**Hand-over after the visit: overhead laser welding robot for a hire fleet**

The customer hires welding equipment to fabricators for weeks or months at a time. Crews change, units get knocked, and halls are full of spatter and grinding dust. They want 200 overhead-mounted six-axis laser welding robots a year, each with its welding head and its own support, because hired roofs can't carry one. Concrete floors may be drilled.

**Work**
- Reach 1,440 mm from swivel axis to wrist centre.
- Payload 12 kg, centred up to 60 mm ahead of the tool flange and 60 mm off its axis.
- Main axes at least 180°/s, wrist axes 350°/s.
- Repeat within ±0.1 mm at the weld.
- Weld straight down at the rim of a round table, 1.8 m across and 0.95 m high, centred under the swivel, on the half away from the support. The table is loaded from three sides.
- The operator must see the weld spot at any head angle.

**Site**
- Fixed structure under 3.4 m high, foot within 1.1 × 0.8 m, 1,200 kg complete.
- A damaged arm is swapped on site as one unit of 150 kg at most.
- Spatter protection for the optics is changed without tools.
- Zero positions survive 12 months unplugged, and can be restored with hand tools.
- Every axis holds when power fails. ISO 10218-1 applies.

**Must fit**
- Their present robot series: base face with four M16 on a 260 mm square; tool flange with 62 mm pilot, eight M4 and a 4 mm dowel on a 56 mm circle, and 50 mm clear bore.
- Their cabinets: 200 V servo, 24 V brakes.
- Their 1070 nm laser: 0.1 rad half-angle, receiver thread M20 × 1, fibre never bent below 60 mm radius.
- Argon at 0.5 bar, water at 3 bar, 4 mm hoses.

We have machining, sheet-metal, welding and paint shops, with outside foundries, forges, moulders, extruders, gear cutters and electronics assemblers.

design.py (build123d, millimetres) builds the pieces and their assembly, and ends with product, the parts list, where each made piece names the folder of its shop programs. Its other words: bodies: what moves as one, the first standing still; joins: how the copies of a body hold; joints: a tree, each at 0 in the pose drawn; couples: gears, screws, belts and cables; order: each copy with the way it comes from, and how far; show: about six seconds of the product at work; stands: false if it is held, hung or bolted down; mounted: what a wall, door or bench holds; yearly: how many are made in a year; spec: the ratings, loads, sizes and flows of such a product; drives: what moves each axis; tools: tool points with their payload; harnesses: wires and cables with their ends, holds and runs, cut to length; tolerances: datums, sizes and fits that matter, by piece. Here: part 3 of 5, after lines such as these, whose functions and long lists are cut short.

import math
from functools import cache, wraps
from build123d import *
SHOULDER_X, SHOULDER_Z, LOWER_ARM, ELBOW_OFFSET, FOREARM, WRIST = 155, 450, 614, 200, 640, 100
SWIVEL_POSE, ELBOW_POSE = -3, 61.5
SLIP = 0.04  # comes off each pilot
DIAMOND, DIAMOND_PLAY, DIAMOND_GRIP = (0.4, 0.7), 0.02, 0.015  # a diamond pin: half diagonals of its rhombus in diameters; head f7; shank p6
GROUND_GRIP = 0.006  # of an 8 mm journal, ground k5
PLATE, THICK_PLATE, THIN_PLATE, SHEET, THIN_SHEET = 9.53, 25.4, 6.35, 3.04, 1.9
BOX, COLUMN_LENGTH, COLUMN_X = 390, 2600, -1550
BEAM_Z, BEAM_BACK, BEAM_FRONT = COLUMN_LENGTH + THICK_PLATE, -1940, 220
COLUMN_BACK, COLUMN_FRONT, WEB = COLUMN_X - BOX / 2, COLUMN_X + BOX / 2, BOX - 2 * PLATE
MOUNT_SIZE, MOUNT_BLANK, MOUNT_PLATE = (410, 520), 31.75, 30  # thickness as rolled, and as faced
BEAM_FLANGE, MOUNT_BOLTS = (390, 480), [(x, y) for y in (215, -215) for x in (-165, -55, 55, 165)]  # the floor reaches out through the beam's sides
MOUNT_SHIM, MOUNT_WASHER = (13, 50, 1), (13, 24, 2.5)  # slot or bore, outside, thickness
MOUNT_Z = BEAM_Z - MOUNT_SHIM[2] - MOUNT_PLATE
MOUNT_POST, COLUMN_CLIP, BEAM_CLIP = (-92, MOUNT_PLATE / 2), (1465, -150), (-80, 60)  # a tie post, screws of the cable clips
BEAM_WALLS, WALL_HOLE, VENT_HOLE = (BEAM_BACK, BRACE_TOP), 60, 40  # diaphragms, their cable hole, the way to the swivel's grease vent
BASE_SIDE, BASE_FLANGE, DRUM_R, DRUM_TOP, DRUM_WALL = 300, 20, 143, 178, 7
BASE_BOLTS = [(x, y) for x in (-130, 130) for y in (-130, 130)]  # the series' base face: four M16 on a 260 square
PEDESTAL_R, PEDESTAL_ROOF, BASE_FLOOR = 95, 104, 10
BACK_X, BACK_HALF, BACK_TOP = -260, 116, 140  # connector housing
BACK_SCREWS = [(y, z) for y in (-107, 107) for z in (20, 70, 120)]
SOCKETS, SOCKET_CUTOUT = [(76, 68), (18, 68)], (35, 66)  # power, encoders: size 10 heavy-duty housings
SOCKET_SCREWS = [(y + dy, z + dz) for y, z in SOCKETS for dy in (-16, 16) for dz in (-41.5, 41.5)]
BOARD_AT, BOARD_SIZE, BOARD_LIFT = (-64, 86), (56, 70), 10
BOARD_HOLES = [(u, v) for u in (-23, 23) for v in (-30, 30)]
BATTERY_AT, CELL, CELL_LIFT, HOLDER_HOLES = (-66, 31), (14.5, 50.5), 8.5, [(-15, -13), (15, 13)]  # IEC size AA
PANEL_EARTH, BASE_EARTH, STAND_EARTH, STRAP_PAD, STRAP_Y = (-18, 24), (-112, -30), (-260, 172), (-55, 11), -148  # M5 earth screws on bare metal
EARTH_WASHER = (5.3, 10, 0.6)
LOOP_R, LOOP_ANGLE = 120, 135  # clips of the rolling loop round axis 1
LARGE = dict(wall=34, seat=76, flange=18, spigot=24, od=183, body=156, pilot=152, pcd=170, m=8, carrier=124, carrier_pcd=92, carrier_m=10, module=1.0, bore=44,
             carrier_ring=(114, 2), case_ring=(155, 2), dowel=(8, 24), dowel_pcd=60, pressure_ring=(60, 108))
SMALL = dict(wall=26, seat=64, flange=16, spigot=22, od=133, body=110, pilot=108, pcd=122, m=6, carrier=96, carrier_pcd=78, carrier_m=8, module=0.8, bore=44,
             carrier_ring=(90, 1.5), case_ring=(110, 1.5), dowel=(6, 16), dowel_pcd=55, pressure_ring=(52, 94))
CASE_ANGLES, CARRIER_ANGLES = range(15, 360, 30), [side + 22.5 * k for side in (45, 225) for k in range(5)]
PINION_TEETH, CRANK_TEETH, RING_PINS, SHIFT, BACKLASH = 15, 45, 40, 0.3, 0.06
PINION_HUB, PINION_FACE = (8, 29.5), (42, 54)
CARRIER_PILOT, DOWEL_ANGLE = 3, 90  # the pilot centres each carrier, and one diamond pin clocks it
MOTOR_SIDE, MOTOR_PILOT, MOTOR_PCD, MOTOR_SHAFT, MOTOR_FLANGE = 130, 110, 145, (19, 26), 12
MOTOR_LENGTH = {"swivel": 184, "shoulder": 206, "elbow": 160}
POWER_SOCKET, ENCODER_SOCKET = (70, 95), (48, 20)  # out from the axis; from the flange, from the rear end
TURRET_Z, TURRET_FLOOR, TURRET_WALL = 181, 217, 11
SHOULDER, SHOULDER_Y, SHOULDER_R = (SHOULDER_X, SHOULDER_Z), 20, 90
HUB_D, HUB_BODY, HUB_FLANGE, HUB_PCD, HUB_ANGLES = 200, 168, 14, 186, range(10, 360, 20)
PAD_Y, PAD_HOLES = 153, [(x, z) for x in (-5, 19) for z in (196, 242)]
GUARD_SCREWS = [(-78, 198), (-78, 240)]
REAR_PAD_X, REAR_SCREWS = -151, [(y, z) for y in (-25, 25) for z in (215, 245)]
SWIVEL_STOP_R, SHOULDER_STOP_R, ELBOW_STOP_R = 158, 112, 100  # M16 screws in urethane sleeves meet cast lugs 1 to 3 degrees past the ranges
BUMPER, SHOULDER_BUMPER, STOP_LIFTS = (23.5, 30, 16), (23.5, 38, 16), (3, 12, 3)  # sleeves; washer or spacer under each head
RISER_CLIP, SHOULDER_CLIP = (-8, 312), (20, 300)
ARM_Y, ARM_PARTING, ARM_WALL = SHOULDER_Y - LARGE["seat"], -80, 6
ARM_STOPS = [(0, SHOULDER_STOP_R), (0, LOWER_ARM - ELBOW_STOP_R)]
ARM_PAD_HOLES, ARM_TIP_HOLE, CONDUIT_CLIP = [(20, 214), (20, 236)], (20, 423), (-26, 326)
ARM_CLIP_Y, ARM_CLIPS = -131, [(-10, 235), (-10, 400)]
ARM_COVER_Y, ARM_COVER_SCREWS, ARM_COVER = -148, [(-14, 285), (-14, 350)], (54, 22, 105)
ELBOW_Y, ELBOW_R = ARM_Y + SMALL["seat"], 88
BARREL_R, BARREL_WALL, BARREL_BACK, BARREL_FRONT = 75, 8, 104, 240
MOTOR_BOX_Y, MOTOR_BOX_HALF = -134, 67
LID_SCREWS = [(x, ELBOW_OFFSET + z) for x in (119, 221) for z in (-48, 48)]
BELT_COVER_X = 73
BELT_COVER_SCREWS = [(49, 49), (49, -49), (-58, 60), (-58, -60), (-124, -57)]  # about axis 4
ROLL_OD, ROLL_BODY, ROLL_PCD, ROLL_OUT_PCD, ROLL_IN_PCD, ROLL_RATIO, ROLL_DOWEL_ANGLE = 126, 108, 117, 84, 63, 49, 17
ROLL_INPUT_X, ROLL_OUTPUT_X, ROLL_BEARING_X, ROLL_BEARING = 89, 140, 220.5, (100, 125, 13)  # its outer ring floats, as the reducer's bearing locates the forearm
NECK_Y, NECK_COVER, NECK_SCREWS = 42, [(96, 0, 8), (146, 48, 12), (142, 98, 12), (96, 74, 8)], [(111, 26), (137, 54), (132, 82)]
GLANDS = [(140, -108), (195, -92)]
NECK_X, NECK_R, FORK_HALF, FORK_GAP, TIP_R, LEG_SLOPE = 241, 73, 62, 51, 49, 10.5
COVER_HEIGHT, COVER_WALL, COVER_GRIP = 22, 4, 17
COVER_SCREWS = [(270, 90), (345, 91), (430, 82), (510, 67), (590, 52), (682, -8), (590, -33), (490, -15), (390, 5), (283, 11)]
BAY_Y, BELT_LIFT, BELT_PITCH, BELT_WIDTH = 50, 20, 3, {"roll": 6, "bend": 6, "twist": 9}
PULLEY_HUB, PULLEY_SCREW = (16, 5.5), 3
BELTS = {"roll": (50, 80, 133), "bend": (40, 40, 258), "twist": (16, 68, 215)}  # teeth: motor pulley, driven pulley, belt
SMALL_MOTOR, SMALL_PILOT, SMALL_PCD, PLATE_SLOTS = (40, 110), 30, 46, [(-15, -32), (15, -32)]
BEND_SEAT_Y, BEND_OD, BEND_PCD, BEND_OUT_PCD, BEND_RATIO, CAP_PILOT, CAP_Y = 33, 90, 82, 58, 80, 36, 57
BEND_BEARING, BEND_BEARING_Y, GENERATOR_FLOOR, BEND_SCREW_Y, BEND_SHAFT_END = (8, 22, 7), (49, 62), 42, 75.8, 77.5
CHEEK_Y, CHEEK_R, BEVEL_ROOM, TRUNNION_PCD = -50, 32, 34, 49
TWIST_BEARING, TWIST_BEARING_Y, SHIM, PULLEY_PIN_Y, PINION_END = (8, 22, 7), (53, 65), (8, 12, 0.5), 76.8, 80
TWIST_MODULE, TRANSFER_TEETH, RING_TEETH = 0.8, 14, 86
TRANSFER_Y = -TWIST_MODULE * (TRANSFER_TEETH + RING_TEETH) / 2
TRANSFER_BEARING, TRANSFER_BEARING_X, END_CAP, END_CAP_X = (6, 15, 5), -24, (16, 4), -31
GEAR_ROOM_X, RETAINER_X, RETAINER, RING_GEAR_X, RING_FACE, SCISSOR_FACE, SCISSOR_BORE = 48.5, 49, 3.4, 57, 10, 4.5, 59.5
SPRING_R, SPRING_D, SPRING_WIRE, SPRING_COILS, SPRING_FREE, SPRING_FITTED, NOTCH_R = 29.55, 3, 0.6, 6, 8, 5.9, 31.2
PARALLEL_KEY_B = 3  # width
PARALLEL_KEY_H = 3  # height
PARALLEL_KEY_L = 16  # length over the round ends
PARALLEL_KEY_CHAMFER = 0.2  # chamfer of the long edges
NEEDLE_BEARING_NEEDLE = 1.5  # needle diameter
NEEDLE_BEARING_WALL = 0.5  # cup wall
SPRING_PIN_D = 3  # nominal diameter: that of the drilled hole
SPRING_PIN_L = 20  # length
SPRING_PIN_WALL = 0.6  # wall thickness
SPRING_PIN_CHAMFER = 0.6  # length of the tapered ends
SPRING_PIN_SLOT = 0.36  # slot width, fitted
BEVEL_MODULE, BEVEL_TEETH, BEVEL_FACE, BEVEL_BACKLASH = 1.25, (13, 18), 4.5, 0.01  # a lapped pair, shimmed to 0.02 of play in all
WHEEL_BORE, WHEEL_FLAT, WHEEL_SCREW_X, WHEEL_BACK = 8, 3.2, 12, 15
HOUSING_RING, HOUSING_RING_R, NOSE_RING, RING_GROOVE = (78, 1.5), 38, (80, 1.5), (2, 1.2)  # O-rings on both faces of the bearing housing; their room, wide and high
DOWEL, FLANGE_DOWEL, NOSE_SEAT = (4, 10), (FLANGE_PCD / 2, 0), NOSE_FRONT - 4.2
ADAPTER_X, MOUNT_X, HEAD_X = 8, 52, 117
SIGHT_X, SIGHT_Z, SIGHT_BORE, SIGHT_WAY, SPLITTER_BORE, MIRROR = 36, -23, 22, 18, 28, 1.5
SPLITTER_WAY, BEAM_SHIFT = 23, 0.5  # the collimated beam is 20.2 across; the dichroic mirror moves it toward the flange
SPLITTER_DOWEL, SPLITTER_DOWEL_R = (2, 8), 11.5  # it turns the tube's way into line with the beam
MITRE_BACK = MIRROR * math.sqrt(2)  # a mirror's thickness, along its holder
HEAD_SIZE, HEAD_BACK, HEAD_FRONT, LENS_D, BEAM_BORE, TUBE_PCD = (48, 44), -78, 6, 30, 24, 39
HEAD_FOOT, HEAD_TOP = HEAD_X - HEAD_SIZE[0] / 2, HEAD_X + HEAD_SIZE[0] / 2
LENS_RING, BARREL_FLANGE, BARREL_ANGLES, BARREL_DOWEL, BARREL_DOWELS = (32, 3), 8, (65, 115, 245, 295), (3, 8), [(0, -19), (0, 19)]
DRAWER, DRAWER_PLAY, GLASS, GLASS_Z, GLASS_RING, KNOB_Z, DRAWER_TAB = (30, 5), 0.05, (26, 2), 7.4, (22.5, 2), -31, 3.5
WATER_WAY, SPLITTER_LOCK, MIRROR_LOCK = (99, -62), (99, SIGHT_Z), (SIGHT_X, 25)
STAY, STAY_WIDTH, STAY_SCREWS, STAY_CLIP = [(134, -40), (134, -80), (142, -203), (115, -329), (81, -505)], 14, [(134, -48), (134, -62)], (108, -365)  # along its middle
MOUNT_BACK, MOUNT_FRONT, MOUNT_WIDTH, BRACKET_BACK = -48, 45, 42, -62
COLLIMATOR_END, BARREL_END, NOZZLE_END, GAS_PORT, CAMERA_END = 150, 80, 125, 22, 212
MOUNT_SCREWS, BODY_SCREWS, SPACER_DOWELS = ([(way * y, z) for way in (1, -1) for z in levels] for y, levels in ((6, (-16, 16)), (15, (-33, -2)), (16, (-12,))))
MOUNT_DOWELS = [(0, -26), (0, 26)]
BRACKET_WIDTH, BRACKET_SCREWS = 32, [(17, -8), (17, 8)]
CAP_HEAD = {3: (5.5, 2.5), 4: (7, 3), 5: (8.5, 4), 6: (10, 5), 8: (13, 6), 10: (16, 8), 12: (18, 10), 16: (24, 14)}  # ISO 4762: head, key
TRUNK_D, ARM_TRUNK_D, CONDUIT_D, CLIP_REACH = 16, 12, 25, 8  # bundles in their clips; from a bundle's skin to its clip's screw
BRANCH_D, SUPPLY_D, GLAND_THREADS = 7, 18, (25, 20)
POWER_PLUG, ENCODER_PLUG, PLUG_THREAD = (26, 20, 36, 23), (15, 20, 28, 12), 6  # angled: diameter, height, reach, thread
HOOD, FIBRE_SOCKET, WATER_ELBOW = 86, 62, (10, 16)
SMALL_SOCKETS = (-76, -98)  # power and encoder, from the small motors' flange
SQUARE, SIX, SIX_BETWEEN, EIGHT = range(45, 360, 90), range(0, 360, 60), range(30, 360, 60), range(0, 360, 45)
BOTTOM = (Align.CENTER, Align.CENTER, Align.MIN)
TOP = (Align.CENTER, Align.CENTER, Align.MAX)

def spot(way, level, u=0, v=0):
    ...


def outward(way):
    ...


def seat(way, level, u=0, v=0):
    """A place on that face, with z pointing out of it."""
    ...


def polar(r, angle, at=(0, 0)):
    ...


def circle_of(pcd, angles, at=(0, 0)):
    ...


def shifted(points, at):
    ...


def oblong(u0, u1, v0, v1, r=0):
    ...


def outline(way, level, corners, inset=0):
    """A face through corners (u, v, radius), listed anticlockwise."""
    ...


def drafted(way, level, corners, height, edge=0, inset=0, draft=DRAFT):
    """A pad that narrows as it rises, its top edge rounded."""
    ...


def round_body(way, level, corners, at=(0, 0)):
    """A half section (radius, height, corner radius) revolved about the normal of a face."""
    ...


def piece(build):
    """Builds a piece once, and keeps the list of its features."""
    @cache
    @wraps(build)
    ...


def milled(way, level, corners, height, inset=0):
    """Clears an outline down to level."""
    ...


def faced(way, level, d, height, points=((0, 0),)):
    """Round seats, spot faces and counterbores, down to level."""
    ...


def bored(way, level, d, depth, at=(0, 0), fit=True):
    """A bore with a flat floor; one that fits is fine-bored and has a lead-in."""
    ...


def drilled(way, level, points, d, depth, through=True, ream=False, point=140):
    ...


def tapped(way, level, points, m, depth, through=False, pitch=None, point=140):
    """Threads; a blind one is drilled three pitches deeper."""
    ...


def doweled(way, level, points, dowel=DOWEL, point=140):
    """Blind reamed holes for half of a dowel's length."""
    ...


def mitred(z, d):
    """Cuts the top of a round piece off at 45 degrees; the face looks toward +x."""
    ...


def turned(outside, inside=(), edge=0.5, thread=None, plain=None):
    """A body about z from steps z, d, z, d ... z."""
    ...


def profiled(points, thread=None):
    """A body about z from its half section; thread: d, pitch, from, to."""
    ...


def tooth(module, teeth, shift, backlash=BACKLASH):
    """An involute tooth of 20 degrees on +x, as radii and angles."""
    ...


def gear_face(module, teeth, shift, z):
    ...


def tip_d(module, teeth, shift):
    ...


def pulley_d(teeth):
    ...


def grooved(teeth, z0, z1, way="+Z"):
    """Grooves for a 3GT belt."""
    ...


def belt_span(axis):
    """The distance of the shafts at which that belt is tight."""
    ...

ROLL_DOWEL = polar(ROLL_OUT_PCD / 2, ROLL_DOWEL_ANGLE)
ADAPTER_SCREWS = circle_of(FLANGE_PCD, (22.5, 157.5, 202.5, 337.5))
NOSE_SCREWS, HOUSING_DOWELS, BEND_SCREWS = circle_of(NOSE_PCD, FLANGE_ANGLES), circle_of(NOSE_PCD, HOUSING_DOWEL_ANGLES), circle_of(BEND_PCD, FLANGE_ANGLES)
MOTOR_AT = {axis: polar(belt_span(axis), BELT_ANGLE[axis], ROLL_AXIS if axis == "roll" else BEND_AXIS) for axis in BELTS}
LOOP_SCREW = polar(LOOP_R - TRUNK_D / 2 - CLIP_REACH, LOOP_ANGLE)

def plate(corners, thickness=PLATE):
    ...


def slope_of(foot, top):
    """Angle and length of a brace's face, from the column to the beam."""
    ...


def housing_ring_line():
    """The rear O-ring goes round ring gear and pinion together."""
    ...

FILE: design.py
@piece
def make_head_body():
    half, axis = HEAD_SIZE[1] / 2, (HEAD_X, 0)
    with BuildPart() as body:
        extrude(outline("+Z", HEAD_BACK, oblong(HEAD_FOOT, HEAD_TOP, -half, half)), amount=HEAD_FRONT - HEAD_BACK)
        drilled("+Z", HEAD_FRONT, [axis], BEAM_BORE, HEAD_FRONT - HEAD_BACK)
        for way, level, depth, angles in (("+Z", HEAD_FRONT, 13.6, BARREL_ANGLES), ("-Z", HEAD_BACK, 11.6, SQUARE)):
            bored(way, level, LENS_D, depth, axis)
            tapped(way, level, circle_of(TUBE_PCD, angles, axis), 3, 9)
        tapped("+Z", HEAD_FRONT, [axis], LENS_RING[0], HEAD_FRONT + 1.5, pitch=1, point=180)
        doweled("+Z", HEAD_FRONT, shifted(BARREL_DOWELS, axis), BARREL_DOWEL, point=118)
        bored("-X", HEAD_FOOT, SPLITTER_BORE, HEAD_X - HEAD_FOOT + 14.5, (0, SIGHT_Z), fit=False)
        tapped("-X", HEAD_FOOT, BODY_SCREWS, 4, 10.2)
        doweled("-X", HEAD_FOOT, SPACER_DOWELS)
        tapped("+X", HEAD_TOP, [(0, KNOB_Z)], 4, 5.7, point=118)
        tapped("-Y", -half, [SPLITTER_LOCK], 4, half - SPLITTER_BORE / 2 + 0.5, through=True)
        tapped("-Y", -half, STAY_SCREWS, 5, 12, point=118)
        drilled("+Y", half, [WATER_WAY], 4.2, 2 * half - 6)  # cooling water, beside the collimating lens
        for way in ("+Y", "-Y"):
            tapped(way, half * outward(way).Y, [WATER_WAY], 5, 6, point=118)
    return body.part


@piece
def make_splitter_tube():
    """The dichroic mirror is bonded to its mitre; the beam leaves through its side."""
    top = HEAD_X + SPLITTER_WAY / 2 + 1
    with BuildPart() as tube:
        turned([HEAD_FOOT, SPLITTER_BORE - SLIP, top], [HEAD_FOOT, SIGHT_WAY, top])
        drilled("-X", -SPLITTER_BORE / 2, [(0, HEAD_X - BEAM_SHIFT)], SPLITTER_WAY, SPLITTER_BORE)
        doweled("-Z", HEAD_FOOT, [(-SPLITTER_DOWEL_R, 0)], SPLITTER_DOWEL, point=118)
        mitred(HEAD_X - MITRE_BACK / 2, SPLITTER_BORE)
    return tube.part


@piece
def make_mirror_plug():
    """It carries the folding mirror, and shuts the mount against spatter."""
    with BuildPart() as plug:
        turned([-MOUNT_FRONT, SIGHT_BORE - SLIP, 8 - SIGHT_Z])
        tapped("-Z", -MOUNT_FRONT, [(0, 0)], 4, 8, point=118)  # for the handle that it is aimed by
        mitred(-SIGHT_Z - MITRE_BACK, SIGHT_BORE)
    return plug.part


@piece
def make_glass_drawer():
    (wide, thick), top = DRAWER, HEAD_TOP + DRAWER_TAB
    back, front = HEAD_FRONT + DRAWER_PLAY, HEAD_FRONT + thick - DRAWER_PLAY
    with BuildPart() as drawer:
        extrude(outline("+Y", -wide / 2, oblong(top - 45, top, front - 50, front)), amount=wide)
        milled("-Z", back, oblong(top - 60, HEAD_TOP, -wide, wide, 10), 50 - front + back)
        drilled("+Z", front, [(HEAD_X, 0)], 22, front - back)
        bored("+Z", front, GLASS[0] + 0.2, front - GLASS_Z, (HEAD_X, 0), fit=False)
        drilled("+X", top, [(0, KNOB_Z)], 4.5, DRAWER_TAB)
    return drawer.part


@piece
def make_conduit_stay():
    """It carries the conduit's end, so that no pull reaches the fibre's plug."""
    radii = [5, *[60] * (len(STAY) - 2), 5]
    near, far = ([(x + way * STAY_WIDTH / 2, z, r) for (x, z), r in zip(STAY, radii)] for way in (-1, 1))
    with BuildPart() as stay:
        add(plate(near + far[::-1]))
        drilled("+Z", PLATE, STAY_SCREWS, 5.5, PLATE)
        tapped("+Z", PLATE, [STAY_CLIP], 5, PLATE, through=True)
    return stay.part


@piece
def make_camera_bracket():
    with BuildPart() as bracket:
        extrude(outline("+Z", BRACKET_BACK, oblong(ADAPTER_X + 3, 70, -BRACKET_WIDTH / 2, BRACKET_WIDTH / 2)), amount=MOUNT_BACK - BRACKET_BACK)
        tapped("-Z", BRACKET_BACK, [(SIGHT_X, 0)], 25.4, MOUNT_BACK - BRACKET_BACK, through=True, pitch=0.794)  # C-mount, 1-32 UN
        faced("-Z", MOUNT_BACK - 9, 8, MOUNT_BACK - 9 - BRACKET_BACK, BRACKET_SCREWS)
        drilled("-Z", MOUNT_BACK - 9, BRACKET_SCREWS, 4.5, 9)
    return bracket.part


@piece
def make_collimator_tube():
    face = -HEAD_BACK
    with BuildPart() as tube:
        turned([face - 4, LENS_D - SLIP, face, 46, face + 4, 32, COLLIMATOR_END], [face - 4, BEAM_BORE, COLLIMATOR_END - 12, 20, COLLIMATOR_END], thread=(20, 1, COLLIMATOR_END, COLLIMATOR_END - 12), plain=COLLIMATOR_END - 12)
        drilled("-Z", face, circle_of(TUBE_PCD, SQUARE), 3.4, 4)
    return tube.part


@piece
def make_focus_barrel():
    face, (wide, thick) = HEAD_FRONT, DRAWER
    with BuildPart() as barrel:
        turned([face, 46, face + BARREL_FLANGE, 32, BARREL_END - 16, 26, BARREL_END], [face, 22, BARREL_END - 12, 16, BARREL_END], thread=(16, 1, BARREL_END, BARREL_END - 12), plain=BARREL_END - 12)
        milled("-Z", face + thick, oblong(-34, 34, -wide / 2, wide / 2, 7), thick, inset=-2 * DRAWER_PLAY)  # the drawer's way
        drilled("-Z", face, circle_of(TUBE_PCD, BARREL_ANGLES), 3.4, BARREL_FLANGE)
        doweled("-Z", face, BARREL_DOWELS, BARREL_DOWEL)
        faced("+X", 15, 11, 1.5, [(0, GAS_PORT)])
        tapped("+X", 15, [(0, GAS_PORT)], 5, 4.5, through=True)
    return barrel.part


@piece
def make_nozzle():
    """The beam narrows from 10 at its entry to 5.5 at the step, and has its focus 20 beyond the tip."""
    z = BARREL_END
    with BuildPart() as nozzle:
        profiled([(7.3, z - 9), (8, z - 8.3), (8, z - 2.5), (7.2, z - 2.5), (7.2, z), (9.5, z), (9.5, z + 8), (4.5, NOZZLE_END), (3.5, NOZZLE_END),
                  (3.5, z + 24), (6, z + 24), (6, z - 8.7), (6.3, z - 9)], thread=(16, 1, z - 9, z - 2.5))
    return nozzle.part


@piece
def make_encoder_board():
    with BuildPart() as board:
        Box(*BOARD_SIZE, 1.6, align=BOTTOM)
        with Locations(*BOARD_HOLES):
            Hole(1.6)
    return board.part


# ================================================================ Bought units
def octagon(side, corner):
    a, b = side / 2, side / 2 - corner
    return [(u, v, 3) for u, v in ((a, -b), (a, b), (b, a), (-b, a), (-a, b), (-a, -b), (-b, -a), (b, -a))]


def ring_groove(way, level, ring):
    """A face groove that squeezes an O-ring by a fifth."""
    bore, cord = ring
    add(round_body(way, level, oblong(bore / 2 - 0.2 * cord, bore / 2 + 1.2 * cord, -0.8 * cord, 0)), mode=Mode.SUBTRACT)


def motor_sockets(length):
    return [("+X", POWER_SOCKET[0], POWER_SOCKET[1], POWER_PLUG[3]), ("+Y", ENCODER_SOCKET[0], length - ENCODER_SOCKET[1], ENCODER_PLUG[3])]


def large_motor(length):
    """Flange on z = 0, then stator, brake and encoder."""
    brake, encoder = max(length - 82, POWER_SOCKET[1] + 17), length - 38
    with BuildPart() as case:
        extrude(outline("+Z", 0, octagon(MOTOR_SIDE, 14)), amount=MOTOR_FLANGE)
        extrude(outline("+Z", 0, octagon(116, 28)), amount=brake)
        for z in (28, brake - 40, brake - 8):  # end shields
            extrude(outline("+Z", z, octagon(122, 31)), amount=8)
        add(round_body("+Z", 0, [(0, brake, 0), (55, brake, 0), (54, encoder, 6), (0, encoder, 0)]))
        add(drafted("+Z", encoder, [(u, v, 9) for u, v, _ in octagon(80, 21)], length - encoder, 6))  # encoder's cap
        Cylinder((MOTOR_PILOT - SLIP) / 2, 5, align=TOP)
        extrude(outline("+X", 50, shifted(oblong(-15, 15, -15, 15, 3), (0, POWER_SOCKET[1]))), amount=POWER_SOCKET[0] - 50)
        extrude(outline("+Y", 30, shifted(oblong(-11, 11, -10, 10, 2), (0, length - ENCODER_SOCKET[1]))), amount=ENCODER_SOCKET[0] - 30)
        for way, level, z, d in motor_sockets(length):
            add(round_body(way, level, oblong(0, d / 2, 0, PLUG_THREAD), (0, z)))
        add(round_body("+Z", 0, [(0, -5, 0), (12.55, -5, 0), (12.55, 19.5, 0), (33, 19.5, 0), (33, 90.5, 0), (10.05, 90.5, 0), (10.05, 126, 0), (0, 126, 0)]), mode=Mode.SUBTRACT)
        drilled("+Z", MOTOR_FLANGE, circle_of(MOTOR_PCD, SQUARE), 9, MOTOR_FLANGE)
        ring_groove("-Z", 0, LARGE["carrier_ring"])
    return case.part


@piece
def make_swivel_motor():
    return large_motor(MOTOR_LENGTH["swivel"])


@piece
def make_shoulder_motor():
    return large_motor(MOTOR_LENGTH["shoulder"])


@piece
def make_elbow_motor():
    return large_motor(MOTOR_LENGTH["elbow"])


@piece
def make_large_rotor():
    d, length = MOTOR_SHAFT
    with BuildPart() as rotor:
        turned([-length, d - 0.02, -6, 25, 20, 65, 90, 20, 125])
        extrude(outline("+Z", 4 - length, oblong(6, 12, -2.98, 2.98)), amount=14)  # key
        tapped("-Z", -length, [(0, 0)], 4, 14)
    return rotor.part


@piece
def make_small_motor():
    side, length = SMALL_MOTOR
    with BuildPart() as case:
        extrude(outline("-Z", 0, oblong(-side / 2, side / 2, -side / 2, side / 2, 3)), amount=length)
        Cylinder((SMALL_PILOT - SLIP) / 2, 2.5, align=BOTTOM)
        for z in SMALL_SOCKETS:
            extrude(outline("-X", -side / 2, shifted(oblong(-8, 8, -5, 5, 1), (0, z))), amount=2)
        add(round_body("+Z", 0, [(0, -91, 0), (4.05, -91, 0), (4.05, -60.5, 0), (10, -60.5, 0), (10, -9.5, 0), (4.05, -9.5, 0), (4.05, 3, 0), (0, 3, 0)]), mode=Mode.SUBTRACT)
        tapped("+Z", 0, circle_of(SMALL_PCD, (45, 225)), 4, 9)
    return case.part


@piece
def make_small_rotor():
    with BuildPart() as rotor:
        turned([-90, 8, -60, 19, -10, 8, 25], edge=0.3)
        milled("+X", 3.5, oblong(-5, 5, 8, 26), 1)
    return rotor.part


def crank_offset(size):
    return size["module"] * (PINION_TEETH + CRANK_TEETH) / 2


def reducer_case(size):
    top, joint, end = -size["wall"] - 5, -size["seat"], -size["seat"] - size["spigot"]
    with BuildPart() as case:
        turned([end, size["pilot"] - SLIP, joint, size["od"], joint + size["flange"], size["body"], top], [end, 20, end + 2, size["carrier"] + 0.06, top])
        drilled("+Z", joint + size["flange"], circle_of(size["pcd"], CASE_ANGLES), size["m"] + 0.6, size["flange"])
        ring_groove("-Z", joint, size["case_ring"])
        add(round_body("+Z", joint, oblong(0, size["carrier"] / 2 + 3, -0.1, 8.1)), mode=Mode.SUBTRACT)  # main bearings
    return case.part


def reducer_carrier(size):
    face, end, cranks = -size["wall"], 2.5 - size["seat"] - size["spigot"], circle_of(2 * crank_offset(size), (0, 180))
    with BuildPart() as carrier:
        turned([end, size["carrier"] - SLIP, -size["seat"], size["carrier"] + 5, 8 - size["seat"], size["carrier"] - SLIP, face], [end, 22, -PINION_HUB[1] - 6, 38, face])
        faced("+Z", -PINION_FACE[1], tip_d(size["module"], CRANK_TEETH, 0) + 1, face + PINION_FACE[1], cranks)
        drilled("+Z", face, cranks, 16.1, face - end)
        faced("+Z", -PINION_FACE[1] - 20.2, 22, 14.4, cranks)
        tapped("+Z", face, circle_of(size["carrier_pcd"], CARRIER_ANGLES), size["carrier_m"], 2 * size["carrier_m"])
        doweled("+Z", face, [polar(size["dowel_pcd"] / 2, DOWEL_ANGLE)], size["dowel"])
        ring_groove("+Z", face, size["carrier_ring"])
    return carrier.part


def reducer_crank(size):
    gear = -PINION_FACE[1] + 0.5
    with BuildPart() as crank:
        turned([2.5 - size["seat"] - size["spigot"], 16, gear - 20.5, 21, gear - 6.5, 16, gear + 1])
        extrude(gear_face(size["module"], CRANK_TEETH, -SHIFT, gear), amount=11)
    return crank.part


@piece
def make_large_case():
    return reducer_case(LARGE)


@piece
def make_large_carrier():
    return reducer_carrier(LARGE)


@piece
def make_large_crank():
    return reducer_crank(LARGE)


@piece
def make_small_case():
    return reducer_case(SMALL)


@piece
def make_small_carrier():
    return reducer_carrier(SMALL)


@piece
def make_small_crank():
    return reducer_crank(SMALL)

@piece
def make_roll_case():
    with BuildPart() as case:
        turned([BARREL_BACK - 8, ROLL_OD, BARREL_BACK, ROLL_BODY - SLIP, ROLL_OUTPUT_X - 2], [BARREL_BACK - 8, 96.1, 119.9, 101, 128.1, 96.1, ROLL_OUTPUT_X - 2])
        drilled("+Z", BARREL_BACK, circle_of(ROLL_PCD, EIGHT), 4.5, 8)
    return case.part


@piece
def make_roll_output():
    back = BARREL_BACK - 7
    with BuildPart() as output:
        turned([back, 96, 120, 100, 128, 96, ROLL_OUTPUT_X], [back, 70.1, 109.9, 75, 126.1, 70.1, ROLL_OUTPUT_X - 6, 55, ROLL_OUTPUT_X - 2.5, 66, ROLL_OUTPUT_X])
        faced("-Z", back + 6, 9.5, 6, circle_of(ROLL_OUT_PCD, SIX_BETWEEN))
        drilled("-Z", back, circle_of(ROLL_OUT_PCD, SIX_BETWEEN), 5.5, ROLL_OUTPUT_X - back)
        doweled("+Z", ROLL_OUTPUT_X, [ROLL_DOWEL])
    return output.part


@piece
def make_roll_input():
    with BuildPart() as shaft:
        turned([ROLL_INPUT_X, 70, 110, 74, 126, 70, ROLL_OUTPUT_X - 6.5], [ROLL_INPUT_X, 58, ROLL_INPUT_X + 5, 55, ROLL_OUTPUT_X - 6.5], edge=0.3)
        tapped("-Z", ROLL_INPUT_X, circle_of(ROLL_IN_PCD, SIX), 3, 8)
    return shaft.part


@piece
def make_bend_flexspline():
    with BuildPart() as ring:
        turned([BEND_SEAT_Y, BEND_OD - SLIP, BEND_SEAT_Y + 14], [BEND_SEAT_Y, 30, BEND_SEAT_Y + 1.5, 70.1, 38.9, 75, 44.1, 70.1, BEND_SEAT_Y + 14])
        drilled("+Z", BEND_SEAT_Y + 14, BEND_SCREWS, 3.4, 14)
    return ring.part


@piece
def make_bend_spline():
    with BuildPart() as ring:
        turned([BEND_SEAT_Y + 2, 70, 39, 74, 44, 70, FORK_GAP], [BEND_SEAT_Y + 2, 50, 42.2, CAP_PILOT, FORK_GAP])
        tapped("+Z", FORK_GAP, circle_of(BEND_OUT_PCD, EIGHT), 4, 8.5)
    return ring.part


@piece
def make_wave_generator():
    with BuildPart() as cam:
        turned([BEND_SEAT_Y + 1.7, 49.9, 42, 20, BEND_BEARING_Y[0] - 2])
        with BuildSketch(Plane.XY.offset(GENERATOR_FLOOR)):
            Circle(4)
            with Locations((4.52, 0)):
                Rectangle(2, 8, mode=Mode.SUBTRACT)
        extrude(amount=20, mode=Mode.SUBTRACT)
        tapped("+Z", GENERATOR_FLOOR, [(0, 0)], 3, GENERATOR_FLOOR - BEND_SEAT_Y - 1.7, through=True)
    return cam.part


def bevel_gear(teeth, mate, shift, back):
    """Straight bevel teeth whose cones meet at the origin."""
    cone, reach = math.atan2(teeth, mate), BEVEL_MODULE * math.hypot(teeth, mate) / 2
    virtual, points = teeth / math.cos(cone), []
    for k in range(teeth):
        for at, angle in tooth(BEVEL_MODULE, virtual, shift, BEVEL_BACKLASH):
            lean = cone + math.atan((at - BEVEL_MODULE * virtual / 2) / reach)
            points.append(Vector(*polar(math.tan(lean), 360 * k / teeth + angle / math.cos(cone)), 1))
    pyramid = Solid.make_loft([Wire.make_polygon([p * z for p in points]) for z in (1, reach + 1)], ruled=True)
    corner = lambda along, across: (along * math.sin(cone) + across * math.cos(cone), along * math.cos(cone) - across * math.sin(cone), 0)
    rim = [corner(reach - BEVEL_FACE, -1.6), corner(reach - BEVEL_FACE, 1.6), corner(reach, 2.1), corner(reach, (reach * math.cos(cone) - back) / math.sin(cone))]
    return pyramid & round_body("+Z", 0, [(0, rim[0][1], 0), *rim, (0, rim[-1][1], 0)])


@piece
def make_bevel_pinion():
    back, d = TWIST_BEARING_Y[0] - SHIM[2], TWIST_BEARING[0] + GROUND_GRIP
    with BuildPart() as gear:
        add(bevel_gear(*BEVEL_TEETH, SHIFT, back + TRANSFER_Y).moved(Pos(0, 0, -TRANSFER_Y)))
        profiled([(d / 2, back - 1), (d / 2, PINION_END - 1.2), (d / 2 - 0.6, PINION_END), (0, PINION_END), (0, back - 1)])  # the cone leads the seal's lip on
        drilled("+X", d / 2, [(0, PULLEY_PIN_Y)], SPRING_PIN_D, d)
    return gear.part


@piece
def make_bevel_wheel():
    with BuildPart() as gear:
        add(bevel_gear(*BEVEL_TEETH[::-1], -SHIFT, WHEEL_BACK - 5))
        turned([WHEEL_BACK - 6, 14, WHEEL_BACK], edge=0.2)
        with BuildSketch():
            Circle(WHEEL_BORE / 2)
            with Locations((-WHEEL_FLAT - 1.01, 0)):
                Rectangle(2, WHEEL_BORE, mode=Mode.SUBTRACT)
        extrude(amount=WHEEL_BACK, mode=Mode.SUBTRACT)
        tapped("-X", -7, [(0, WHEEL_SCREW_X)], 3, 4, through=True)
    return gear.part


def motor_pulley(axis):
    teeth, (hub, flange) = BELTS[axis][0], PULLEY_HUB
    d, start, end = pulley_d(teeth), flange + 1, flange + BELT_WIDTH[axis] + 2
    with BuildPart() as pulley:
        turned([0, 10.5, 0.5, hub, flange, d + 4, start, d, end, d + 4, end + 1], [0, 8.02, end + 1], edge=0.2)
        grooved(teeth, start, end)
        tapped("+X", hub / 2, [(0, PULLEY_SCREW)], 3, 4.6, through=True)
    return pulley.part


@piece
def make_roll_motor_pulley():
    return motor_pulley("roll")


@piece
def make_bend_pulley():
    return motor_pulley("bend")


@piece
def make_twist_motor_pulley():
    return motor_pulley("twist")


def make_belt(axis):
    """The driven pulley at the origin, the motor on +x. Its teeth are left off"""
    span, (small, large, _) = belt_span(axis), BELTS[axis]
    angle = math.degrees(math.acos((pulley_d(large) - pulley_d(small)) / 2 / span))
    with BuildPart() as belt:
        for back, mode in ((1.2, Mode.ADD), (0.02, Mode.SUBTRACT)):
            r0, r1 = pulley_d(large) / 2 + back, pulley_d(small) / 2 + back
            with BuildSketch():
                with BuildLine():
                    driven, motor = CenterArc((0, 0), r0, angle, 360 - 2 * angle), CenterArc((span, 0), r1, -angle, 2 * angle)
                    Line(driven @ 1, motor @ 0)
                    Line(motor @ 1, driven @ 0)
                make_face()
            extrude(amount=BELT_WIDTH[axis] / 2, both=True, mode=mode)
    return belt.part


@cache
def make_ring(bore, outside, width):
    """A bearing's ring, a washer, or with no bore a lens."""
    with BuildPart() as ring:
        turned([0, outside, width], [0, bore, width] if bore else (), edge=0.3)
    return ring.part


@cache
def make_pin(d, length):
    with BuildPart() as pin:
        turned([0, d, length], edge=d / 10)
    return pin.part


@cache
def make_diamond_pin(d, length):
    """Round where it is pressed in. Its free half bears on two lands only, so it clocks a flange and leaves the centring to the pilot. x is set toward the pilot."""
    with BuildPart() as pin:
        turned([0, d + DIAMOND_GRIP, length / 2, d - DIAMOND_PLAY, length], edge=d / 10)
        with BuildSketch(Plane.XY.offset(length / 2)):
            Circle(d)
            Polygon(*[polar(d * reach, 90 * k) for k, reach in enumerate(2 * DIAMOND)], align=None, mode=Mode.SUBTRACT)
        extrude(amount=length / 2, mode=Mode.SUBTRACT)
    return pin.part


def make_lip_seal(bore, outside, width):
    with BuildPart() as seal:
        a, b = bore / 2, outside / 2
        lip = min(1, (b - a) / 5, width / 6)
        wall = 1.5 * lip
        profiled([(a + lip, 0), (b, 0), (b, width), (b - wall, width), (b - wall, wall), (a + 2 * lip, wall), (a + wall, width - lip), (a, width - lip), (a, width - lip - wall)])
    return seal.part


def make_end_cap():
    d, width = END_CAP
    with BuildPart() as cap:
        turned([0, d, width], edge=0.3)
        bored("+Z", width, d - 3, width - 1.5, fit=False)
    return cap.part


def make_mirror(d):
    """An elliptical mirror that fills a bore at 45 degrees, its back on the origin."""
    with BuildPart() as mirror:
        Cylinder(d / 2, 2 * d)
        Box(2 * d, 2 * d, MIRROR, rotation=(0, 45, 0), align=BOTTOM, mode=Mode.INTERSECT)
    return mirror.part


def make_lens_ring():
    d, width = LENS_RING
    with BuildPart() as ring:
        turned([0, d, width], [0, BEAM_BORE, width], edge=0.3)
        with Locations((0, 0, width)):
            Box(d, 1.5, 1, align=TOP, mode=Mode.SUBTRACT)  # slots for its key
    return ring.part


def make_thumb_screw():
    with BuildPart() as screw:
        turned([-8, 4, 0, 8, 6, 16, 9.5], edge=0.4)
    return screw.part


def make_cell_holder():
    """The cell lies along x, between a contact and a spring, and two jaws close over it."""
    (d, length), wall = CELL, 1.2
    with BuildPart() as holder:
        Box(length + 8, d + 2 * wall, CELL_LIFT + 4, align=BOTTOM)
        with Locations(*[(way * (length / 4 + 6.4), 0, wall) for way in (1, -1)]):
            Box(length / 2 - 7.2, 2 * d, d, align=BOTTOM, mode=Mode.SUBTRACT)
        with Locations(Pos(0, 0, CELL_LIFT) * Rot(0, 90, 0)):
            Cylinder(3, length + 6)  # contact and spring
            Cylinder(d / 2 - 0.04, length, mode=Mode.SUBTRACT)
        with BuildSketch():
            with Locations(*[(x, y * 0.8) for x, y in HOLDER_HOLES]):
                SlotOverall(13, 8, rotation=90)
            with Locations(*HOLDER_HOLES):
                Circle(1.6, mode=Mode.SUBTRACT)
        extrude(amount=wall)
    return holder.part


@cache
def make_o_ring(bore, cord):
    with BuildPart() as ring:
        Torus((bore + cord) / 2, cord / 2)
    return ring.part


def make_housing_o_ring():
    line = housing_ring_line()
    with BuildPart() as ring:
        with BuildSketch(Plane(line @ 0, x_dir=(0, 0, 1), z_dir=line % 0)):
            Circle(HOUSING_RING[1] / 2)
        sweep(path=line)
    return ring.part


def make_parallel_key_key():
    with BuildPart() as key:
        with BuildSketch():
            SlotOverall(PARALLEL_KEY_L, PARALLEL_KEY_B)
        extrude(amount=PARALLEL_KEY_H)
        chamfer(key.faces().sort_by(Axis.Z)[0].edges() + key.faces().sort_by(Axis.Z)[-1].edges(), PARALLEL_KEY_CHAMFER)
    return key.part


@cache
def make_mount_shim():
    """Its slot opens toward -y."""
    slot, side, thick = MOUNT_SHIM
    with BuildPart() as shim:
        with BuildSketch():
            RectangleRounded(side, side, 4)
            SlotCenterPoint((0, -side / 2), (0, 0), slot, mode=Mode.SUBTRACT)
        extrude(amount=thick)
    return shim.part


@cache
def make_screw(m, length):
    head, key = CAP_HEAD[m]
    with BuildPart() as screw:
        Cylinder(head / 2, m, align=BOTTOM)
        Cylinder(m / 2, length, align=TOP)
        with BuildSketch(Plane.XY.offset(m)):
            RegularPolygon(key / 2, 6, major_radius=False)
        extrude(amount=-0.55 * m, mode=Mode.SUBTRACT)
    return screw.part


@cache
def make_set_screw(m, length):
    with BuildPart() as screw:
        Cylinder(m / 2, length, align=TOP)
        with BuildSketch():
            RegularPolygon(m / 4, 6, major_radius=False)
        extrude(amount=-0.4 * length, mode=Mode.SUBTRACT)
    return screw.part


@cache
def make_fitting(m, length, across, height, bore=0):
    """A hexagon on a thread: plugs, glands and hose fittings."""
    with BuildPart() as fitting:
        with BuildSketch():
            RegularPolygon(across / 2, 6, major_radius=False)
        extrude(amount=height)
        Cylinder(m / 2, length, align=TOP)
        if bore:
            Hole(bore / 2)
    return fitting.part


@cache
def make_water_fitting():
    """An elbow; the hose leaves along +x."""
    height, reach = WATER_ELBOW
    with BuildPart() as fitting:
        add(make_fitting(5, 4, 8, 4))
        Cylinder(3.8, height + 5, align=BOTTOM)
        add(round_body("+X", -4.5, oblong(0, 4.5, 0, reach + 4.5), (0, height)))
        drilled("-Z", -4, [(0, 0)], 2.5, height + 6)
        drilled("+X", reach, [(0, height)], 3, reach + 2)
    return fitting.part


@piece
def make_standoff():
    with BuildPart() as post:
        add(make_fitting(3, 5, 5.5, BOARD_LIFT))
        tapped("+Z", BOARD_LIFT, [(0, 0)], 3, 6)
    return post.part


@cache
def make_grommet():
    with BuildPart() as grommet:
        turned([-3, WALL_HOLE + 8, 0, WALL_HOLE, PLATE, WALL_HOLE + 8, PLATE + 3], [-3, WALL_HOLE - 12, PLATE + 3], edge=1)
    return grommet.part


def make_needle_bearing_cup(size):
    bore, outside, width, _ = size
    with BuildPart() as cup:
        Cylinder(outside / 2, width)
        fillet(cup.edges().filter_by(GeomType.CIRCLE), 0.8 * NEEDLE_BEARING_WALL)  # drawn and rolled over
        Cylinder(outside / 2 - NEEDLE_BEARING_WALL, width - 2 * NEEDLE_BEARING_WALL, mode=Mode.SUBTRACT)
        Cylinder(bore / 2 + 0.2 * NEEDLE_BEARING_NEEDLE, width, mode=Mode.SUBTRACT)  # the lips keep the cage in
    return Pos(0, 0, width / 2) * cup.part


def make_needle_bearing_needles(size):
    bore, _, width, count = size
    middle, room = (bore + NEEDLE_BEARING_NEEDLE) / 2, width - 2 * NEEDLE_BEARING_WALL
    with BuildPart() as needles:
        Cylinder(middle + 0.25 * NEEDLE_BEARING_NEEDLE, room - 0.2)  # the cage
        Cylinder(middle - 0.2 * NEEDLE_BEARING_NEEDLE, room, mode=Mode.SUBTRACT)
        with PolarLocations(middle, count):
            Cylinder(NEEDLE_BEARING_NEEDLE / 2 - 0.01, room - 0.4 * NEEDLE_BEARING_NEEDLE - 0.6)
    return Pos(0, 0, width / 2) * needles.part


def make_spring_pin_pin():
    with BuildPart() as pin:
        with Locations((0, 0, -SPRING_PIN_L / 2)):
            Cylinder(SPRING_PIN_D / 2, SPRING_PIN_L)
            chamfer(pin.edges().filter_by(GeomType.CIRCLE), SPRING_PIN_CHAMFER, 0.5 * SPRING_PIN_WALL)
            Cylinder(SPRING_PIN_D / 2 - SPRING_PIN_WALL, SPRING_PIN_L, mode=Mode.SUBTRACT)
        with Locations((0, -SPRING_PIN_D / 2, -SPRING_PIN_L / 2)):
            Box(SPRING_PIN_SLOT, SPRING_PIN_D, SPRING_PIN_L, mode=Mode.SUBTRACT)
    return pin.part


@cache
def make_clip(d):
    """A P-clip: its screw at the origin, the bundle along y."""
    centre = (-d / 2 - CLIP_REACH, d / 2 + 1.5)
    with BuildPart() as clip:
        with BuildSketch(Plane.XZ):
            with Locations((centre[0], 0)):
                Rectangle(5 - centre[0], 2, align=Align.MIN)
            with Locations(centre):
                Circle(d / 2 + 1.4)
                Circle(d / 2, mode=Mode.SUBTRACT)
        extrude(amount=6, both=True)
        Hole(2.65)
    return clip.part


@cache
def make_socket():
    with BuildPart() as socket:
        Box(43, 93, 4, align=BOTTOM)
        extrude(outline("+Z", 0, oblong(-21.5, 21.5, -36.5, 36.5, 5)), amount=29)
        Box(SOCKET_CUTOUT[0] - 2, SOCKET_CUTOUT[1] - 2, 8, align=TOP)
        with GridLocations(32, 83, 2, 2):
            Hole(2.25)
    return socket.part


@cache
def make_hood():
    with BuildPart() as hood:
        for z, half in ((0, 36.5), (36, 34), (66, 22)):
            with BuildSketch(Plane.XY.offset(z)):
                RectangleRounded(43, 2 * half, 6)
        loft(ruled=True)
        turned([60, 30, 76, 24, HOOD], edge=1)
    return hood.part


@cache
def make_angled_plug(d, height, reach, thread):
    """It stands on its socket's face; the cable leaves along +x."""
    with BuildPart() as plug:
        add(round_body("+Z", 0, [(0, 0, 0), (d / 2 + 1, 0, 0), (d / 2 + 1, height / 3, 0), (d / 2, height / 3, 0), (d / 2, height + d / 2, d / 3), (0, height + d / 2, 0)]))
        add(round_body("+X", 0, [(0, 0, 0), (0.42 * d, 0, 0), (0.42 * d, reach, 2), (0, reach, 0)], (0, height)))
        Cylinder(thread / 2, PLUG_THREAD + 1, align=BOTTOM, mode=Mode.SUBTRACT)
    return plug.part


def make_fibre_socket():
    z = COLLIMATOR_END
    with BuildPart() as socket:
        turned([z - 10, 20, z, 34, z + 22, 28, z + 50, 20, z + FIBRE_SOCKET], [z - 10, 12, z + 30, 6, z + FIBRE_SOCKET], edge=1)
    return socket.part


def make_camera():
    with BuildPart() as camera:
        turned([-BRACKET_BACK - 5, 25.4, -BRACKET_BACK, 30, 85, 34, 110, 30, 136])
        extrude(outline("+Z", 135, oblong(-18, 18, -18, 18, 3)), amount=CAMERA_END - 135)
    return camera.part


# ================================================================ Places
ARM = Pos(0, 0, MOUNT_Z) * Rot(180, 0, 0)
MOUNT = ARM * Pos(0, 0, -MOUNT_PLATE)
TURRET = ARM * Rot(0, 0, SWIVEL_POSE)
LOWER = TURRET * Pos(SHOULDER_X, 0, SHOULDER_Z)
ELBOW = LOWER * Pos(0, 0, LOWER_ARM) * Rot(0, ELBOW_POSE, 0)
FORE = ELBOW * Pos(0, 0, ELBOW_OFFSET)
HAND = FORE * Pos(FOREARM, 0, 0)
TOOL = HAND * Pos(WRIST, 0, 0)
ROOM = Location()

# Each axis as z. The first three start at their motor's flange.
A1, A2, A3 = TURRET * Pos(0, 0, TURRET_Z + LARGE["wall"]), TURRET * seat("+Y", SHOULDER_Y, *SHOULDER), ELBOW * seat("+Y", ELBOW_Y)
A1_CASE, A3_CASE = A1 * Rot(0, 0, -SWIVEL_POSE), A3 * Rot(0, 0, -ELBOW_POSE)
A4, A5, A5_FAR, A6 = FORE * seat("+X", 0), HAND * seat("+Y", 0), HAND * seat("-Y", 0), HAND * seat("+X", 0)
TAKE_UP = math.degrees(2 * BACKLASH / TWIST_MODULE)  # times 1 / teeth: the turn that brings a gear of the last stage to its mate's flank
TRANSFER = A6 * Pos(TRANSFER_Y, 0) * Rot(0, 0, TAKE_UP / TRANSFER_TEETH)
TWIST_INPUT = A5_FAR * Rot(0, 0, 180 - TAKE_UP / TRANSFER_TEETH * BEVEL_TEETH[1] / BEVEL_TEETH[0])
SCISSOR_TURN = (360 - 2 * TAKE_UP) / RING_TEETH
SCISSOR_X = (RETAINER_X + RETAINER + RING_GEAR_X) / 2
SPRINGS = [A6 * Rot(0, 0, angle + SCISSOR_TURN / 2) * seat("+Y", -SPRING_FITTED / 2, SPRING_R, SCISSOR_X) for angle in EIGHT]
BEAM_OUT, BEAM_IN, SPLITTER = TOOL * seat("+Z", 0, HEAD_X), TOOL * seat("-Z", 0, HEAD_X), TOOL * seat("+X", 0, 0, SIGHT_Z) * Rot(0, 0, -90)
MAIN = {"swivel": (A1, LARGE), "shoulder": (A2, LARGE), "elbow": (A3, SMALL)}
MOTOR_PLATE = {"roll": ELBOW * seat("-X", BARREL_BACK, *MOTOR_AT["roll"]) * Rot(0, 0, 180), "bend": FORE * seat("+Y", BAY_Y, *MOTOR_AT["bend"]) * Rot(0, 0, 180),
               "twist": FORE * seat("-Y", -BAY_Y, *MOTOR_AT["twist"])}
MOTOR = {"swivel": A1 * Rot(0, 0, 90), "shoulder": A2 * Rot(0, 0, 90), "elbow": A3,
         "roll": MOTOR_PLATE["roll"] * Rot(0, 0, 90), "bend": MOTOR_PLATE["bend"] * Rot(0, 0, 180), "twist": MOTOR_PLATE["twist"]}
POWER_PLUGS = {axis: MOTOR[axis] * seat("+X", POWER_SOCKET[0], 0, POWER_SOCKET[1]) * Rot(0, 0, turn) for axis, turn in zip(MAIN, (0, 0, 200))}
ENCODER_PLUGS = {axis: MOTOR[axis] * seat("+Y", ENCODER_SOCKET[0], 0, MOTOR_LENGTH[axis] - ENCODER_SOCKET[1]) * Rot(0, 0, turn) for axis, turn in zip(MAIN, (150, 0, 0))}
PANEL = ARM * seat("+X", BACK_X - THIN_PLATE)
BOARD = ARM * seat("+X", BACK_X + BOARD_LIFT, *BOARD_AT)
BATTERY = ARM * seat("+X", BACK_X, *BATTERY_AT)
GAS_FITTING = BEAM_OUT * seat("+X", 15, 0, GAS_PORT)
WATER_FITTINGS = [TOOL * seat(way, side * HEAD_SIZE[1] / 2, *WATER_WAY) * Rot(0, 0, side * 90) for way, side in (("+Y", 1), ("-Y", -1))]
CAMERA = TOOL * seat("-Z", 0, SIGHT_X)


def up(z):
    return Pos(0, 0, z)


def on(frame, way, level, points):
    return [frame * seat(way, level, *p) for p in points]


def clip_on(frame, way, level, screw, angle):
    """A P-clip whose foot points toward angle."""
    return frame * Plane(spot(way, level, *screw), x_dir=spot(way, 0, *polar(1, angle)), z_dir=outward(way)).location


def brace(foot, top):
    return Pos(COLUMN_FRONT, 0, foot) * Rot(0, -slope_of(foot, top)[0], 0)


def o_ring_at(frame, level, way, ring):
    return frame * up(level - way * 0.4 * ring[1])


STOPS = [TURRET * seat("-Z", TURRET_Z, SWIVEL_STOP_R), *on(LOWER, "+Y", ARM_Y, ARM_STOPS)]
SOCKET_PLACES = on(ARM, "-X", BACK_X - THIN_PLATE, SOCKETS)
GLAND_PLACES = on(ELBOW, "-Z", ELBOW_OFFSET - MOTOR_BOX_HALF + 2, GLANDS)
STAND_SIDES = [seat("-Y", y) for y in (BOX / 2, PLATE - BOX / 2)]
EARTH_POINTS = {"panel earth": ARM * seat("+X", BACK_X, *PANEL_EARTH), "base earth": ARM * seat("+Z", BASE_FLOOR, *BASE_EARTH),
                "base strap": ARM * seat("-Y", STRAP_Y, *STRAP_PAD), "stand strap": seat("-Z", BEAM_Z, *STAND_EARTH)}
DIAMOND_PINS = [A4 * seat("-Z", ROLL_OUTPUT_X, *ROLL_DOWEL) * Rot(0, 0, -ROLL_DOWEL_ANGLE), TOOL * seat("-X", 0, *FLANGE_DOWEL)]
DOWELS = [*on(TOOL, "+X", ADAPTER_X, MOUNT_DOWELS), *on(TOOL, "+X", MOUNT_X, SPACER_DOWELS), *on(TOOL, "+X", HEAD_FOOT, SPACER_DOWELS)]
MIRROR_SCREWS = [TOOL * seat("-Y", (SLIP - d) / 2 - 6, *at) for d, at in ((SPLITTER_BORE, SPLITTER_LOCK), (SIGHT_BORE, MIRROR_LOCK))]
CLIPS = {  # piece: bundle, and body and place of each copy
    "Trunk clip": (TRUNK_D, [("frame", clip_on(ARM, "+Z", BASE_FLOOR, LOOP_SCREW, LOOP_ANGLE + 180)), ("turret", clip_on(TURRET, "-Z", TURRET_Z, LOOP_SCREW, LOOP_ANGLE + 180)),
                             ("turret", clip_on(TURRET, "+X", REAR_PAD_X, RISER_CLIP, 180))]),
    "Arm clip": (ARM_TRUNK_D, [("turret", clip_on(TURRET, "-Y", -PAD_Y - THIN_PLATE, SHOULDER_CLIP, -42)), *[("lower arm", clip_on(LOWER, "-Y", ARM_CLIP_Y, at, 180)) for at in ARM_CLIPS]]),
    "Conduit clip": (CONDUIT_D, [("lower arm", clip_on(LOWER, "+Y", ARM_Y + 3, CONDUIT_CLIP, 0)), ("flange", clip_on(TOOL, "+Y", -HEAD_SIZE[1] / 2, STAY_CLIP, -30)),
                                 ("frame", clip_on(ROOM, "+Z", BEAM_Z + PLATE, BEAM_CLIP, 90))]),
    "Supply clip": (SUPPLY_D, [("frame", clip_on(ROOM, "+X", COLUMN_FRONT, (COLUMN_CLIP[1], COLUMN_CLIP[0] + rise), angle)) for rise, angle in ((-8, -90), (56, 90))]),
}


def case_screws(frame, size):
    return on(frame, "+Z", size["flange"] - size["seat"], circle_of(size["pcd"], CASE_ANGLES))


def carrier_screws(frame, size):
    return on(frame, "+Z", -6 - size["carrier_m"], circle_of(size["carrier_pcd"], CARRIER_ANGLES))


def carrier_dowel(frame, size):
    """Its shank is in the link's wall, and its head slips into the carrier."""
    return frame * Rot(0, 0, DOWEL_ANGLE) * seat("-Z", size["dowel"][1] / 2 - size["wall"], size["dowel_pcd"] / 2)


MOTOR_HOLES, SMALL_HOLES = circle_of(MOTOR_PCD, SQUARE), circle_of(SMALL_PCD, (45, 225))
CARRIED_BY = {"swivel": "turret", "shoulder": "turret", "elbow": "elbow", "roll": "elbow", "bend": "forearm", "twist": "forearm"}
SCREWS = {  # what they hold: thread, length, body, places
    "mount plate": (12, 30, "frame", on(ROOM, "+Z", BEAM_Z + PLATE + MOUNT_WASHER[2], MOUNT_BOLTS)),
    "base": (16, 50, "frame", on(ARM, "+Z", BASE_FLANGE + 3, BASE_BOLTS)),
    **{f"stop {k}": (16, length, body, [place * up(lift)]) for k, (body, length, place, lift) in enumerate(zip(("turret", "lower arm", "lower arm"), (25, 35, 25), STOPS, STOP_LIFTS), 1)},
    "connector plate": (5, 16, "frame", on(ARM, "-X", BACK_X - THIN_PLATE, BACK_SCREWS)),
    "sockets": (4, 10, "frame", on(ARM, "-X", BACK_X - THIN_PLATE - 4, SOCKET_SCREWS)),
    **{what: (5, 6 if what == "panel earth" else 8, "frame", [place * up(EARTH_WASHER[2])]) for what, place in EARTH_POINTS.items()},
    "cell holder": (3, 6, "frame", on(BATTERY, "+Z", 1.2, HOLDER_HOLES)),
    "board": (3, 6, "frame", on(BOARD, "+Z", 1.6, BOARD_HOLES)),
    "swivel case": (8, 35, "frame", case_screws(A1_CASE, LARGE)),
    "shoulder case": (8, 35, "lower arm", case_screws(A2, LARGE)),
    "elbow case": (6, 25, "lower arm", case_screws(A3_CASE, SMALL)),
    "swivel carrier": (10, 35, "turret", carrier_screws(A1, LARGE)),
    "shoulder carrier": (10, 35, "turret", carrier_screws(A2, LARGE)),
    "elbow carrier": (8, 25, "elbow", carrier_screws(A3, SMALL)),
    "hub": (6, 25, "turret", on(TURRET, "-Z", TURRET_Z, circle_of(HUB_PCD, HUB_ANGLES))),
    **{f"{axis} motor": (8, 25, CARRIED_BY[axis], on(MOTOR[axis], "+Z", MOTOR_FLANGE, MOTOR_HOLES)) for axis in MAIN},
    **{f"{axis} pinion": (4, 40, f"{axis} rotor", on(MOTOR[axis], "-Z", -PINION_FACE[1], [(0, 0)])) for axis in MAIN},
    **{f"{axis} motor": (4, 10, CARRIED_BY[axis], on(MOTOR[axis], "+Z", SHEET, SMALL_HOLES)) for axis in BELTS},
    **{f"{axis} plate": (4, 10, CARRIED_BY[axis], on(MOTOR_PLATE[axis], "+Z", SHEET, PLATE_SLOTS)) for axis in BELTS},
    "cable bracket": (6, 16, "turret", on(TURRET, "-X", REAR_PAD_X - THIN_PLATE, REAR_SCREWS)),
    "cable guard": (6, 16, "turret", on(TURRET, "+Y", PAD_Y + THIN_PLATE, GUARD_SCREWS)),
    "shoulder bracket": (6, 16, "turret", on(TURRET, "-Y", -PAD_Y - THIN_PLATE, PAD_HOLES)),
    "arm cover": (5, 10, "lower arm", on(LOWER, "-Y", ARM_COVER_Y - THIN_SHEET, ARM_COVER_SCREWS)),
    "roll case": (4, 16, "elbow", on(A4, "-Z", BARREL_BACK - 8, circle_of(ROLL_PCD, EIGHT))),
    "roll output": (5, 45, "forearm", on(A4, "-Z", BARREL_BACK - 1, circle_of(ROLL_OUT_PCD, SIX_BETWEEN))),
    "roll pulley": (3, 12, "roll input", on(A4, "-Z", BARREL_BACK - BELT_LIFT - 0.5, circle_of(ROLL_IN_PCD, SIX))),
    "roll tube": (6, 35, "forearm", on(A4, "-Z", ROLL_BEARING_X - 1, circle_of(ROLL_OUT_PCD, SIX))),
    "belt cover": (4, 20, "elbow", on(FORE, "-X", BARREL_BACK - 13, BELT_COVER_SCREWS)),
    "liner": (3, 8, "elbow", on(A4, "-Z", BELT_COVER_X - 5, circle_of(66, SQUARE))),
    "lid": (4, 8, "elbow", on(ELBOW, "-Y", MOTOR_BOX_Y - SHEET, LID_SCREWS)),
    "neck cover": (4, 8, "elbow", on(ELBOW, "+Y", NECK_Y + THIN_SHEET, NECK_SCREWS)),
    "bend cover": (4, 25, "forearm", on(FORE, "+Y", FORK_HALF + COVER_GRIP, COVER_SCREWS)),
    "twist cover": (4, 25, "forearm", on(FORE, "-Y", -FORK_HALF - COVER_GRIP, COVER_SCREWS)),
    "bend cap": (4, 16, "forearm", on(A5, "+Z", CAP_Y + 3, circle_of(BEND_OUT_PCD, EIGHT))),
    "bend reducer": (3, 20, "wrist", on(A5, "+Z", BEND_SEAT_Y + 14, BEND_SCREWS)),
    "trunnion": (4, 16, "wrist", on(A5_FAR, "+Z", 9 - CHEEK_Y, circle_of(TRUNNION_PCD, SQUARE))),
    "wave generator": (3, 40, "bend input", [A5 * up(BEND_SHAFT_END)]),
    "transfer shaft": (3, 6, "transfer", [TRANSFER * seat("-Z", TRANSFER_BEARING_X - 0.8)]),
    "nose": (4, 35, "wrist", on(A6, "+Z", NOSE_SEAT, NOSE_SCREWS)),
    "adapter": (4, 16, "flange", on(TOOL, "+X", ADAPTER_X, ADAPTER_SCREWS)),
    "mount": (4, 16, "flange", on(TOOL, "-X", 0, MOUNT_SCREWS)),

    "stay": (5, 20, "flange", on(TOOL, "-Y", -HEAD_SIZE[1] / 2 - PLATE, STAY_SCREWS)),
    "head": (4, 80, "flange", on(TOOL, "-X", MOUNT_X - 30, BODY_SCREWS)),
    "camera bracket": (4, 16, "flange", on(TOOL, "-Z", MOUNT_BACK - 9, BRACKET_SCREWS)),
    "collimator": (3, 10, "flange", on(BEAM_IN, "+Z", 4 - HEAD_BACK, circle_of(TUBE_PCD, SQUARE))),
    "barrel": (3, 16, "flange", on(BEAM_OUT, "+Z", HEAD_FRONT + BARREL_FLANGE, circle_of(TUBE_PCD, BARREL_ANGLES))),
    **{f"{name}-{k + 1}": (5, 8, body, [place * up(2)]) for name, (_, copies) in CLIPS.items() for k, (body, place) in enumerate(copies)},
}
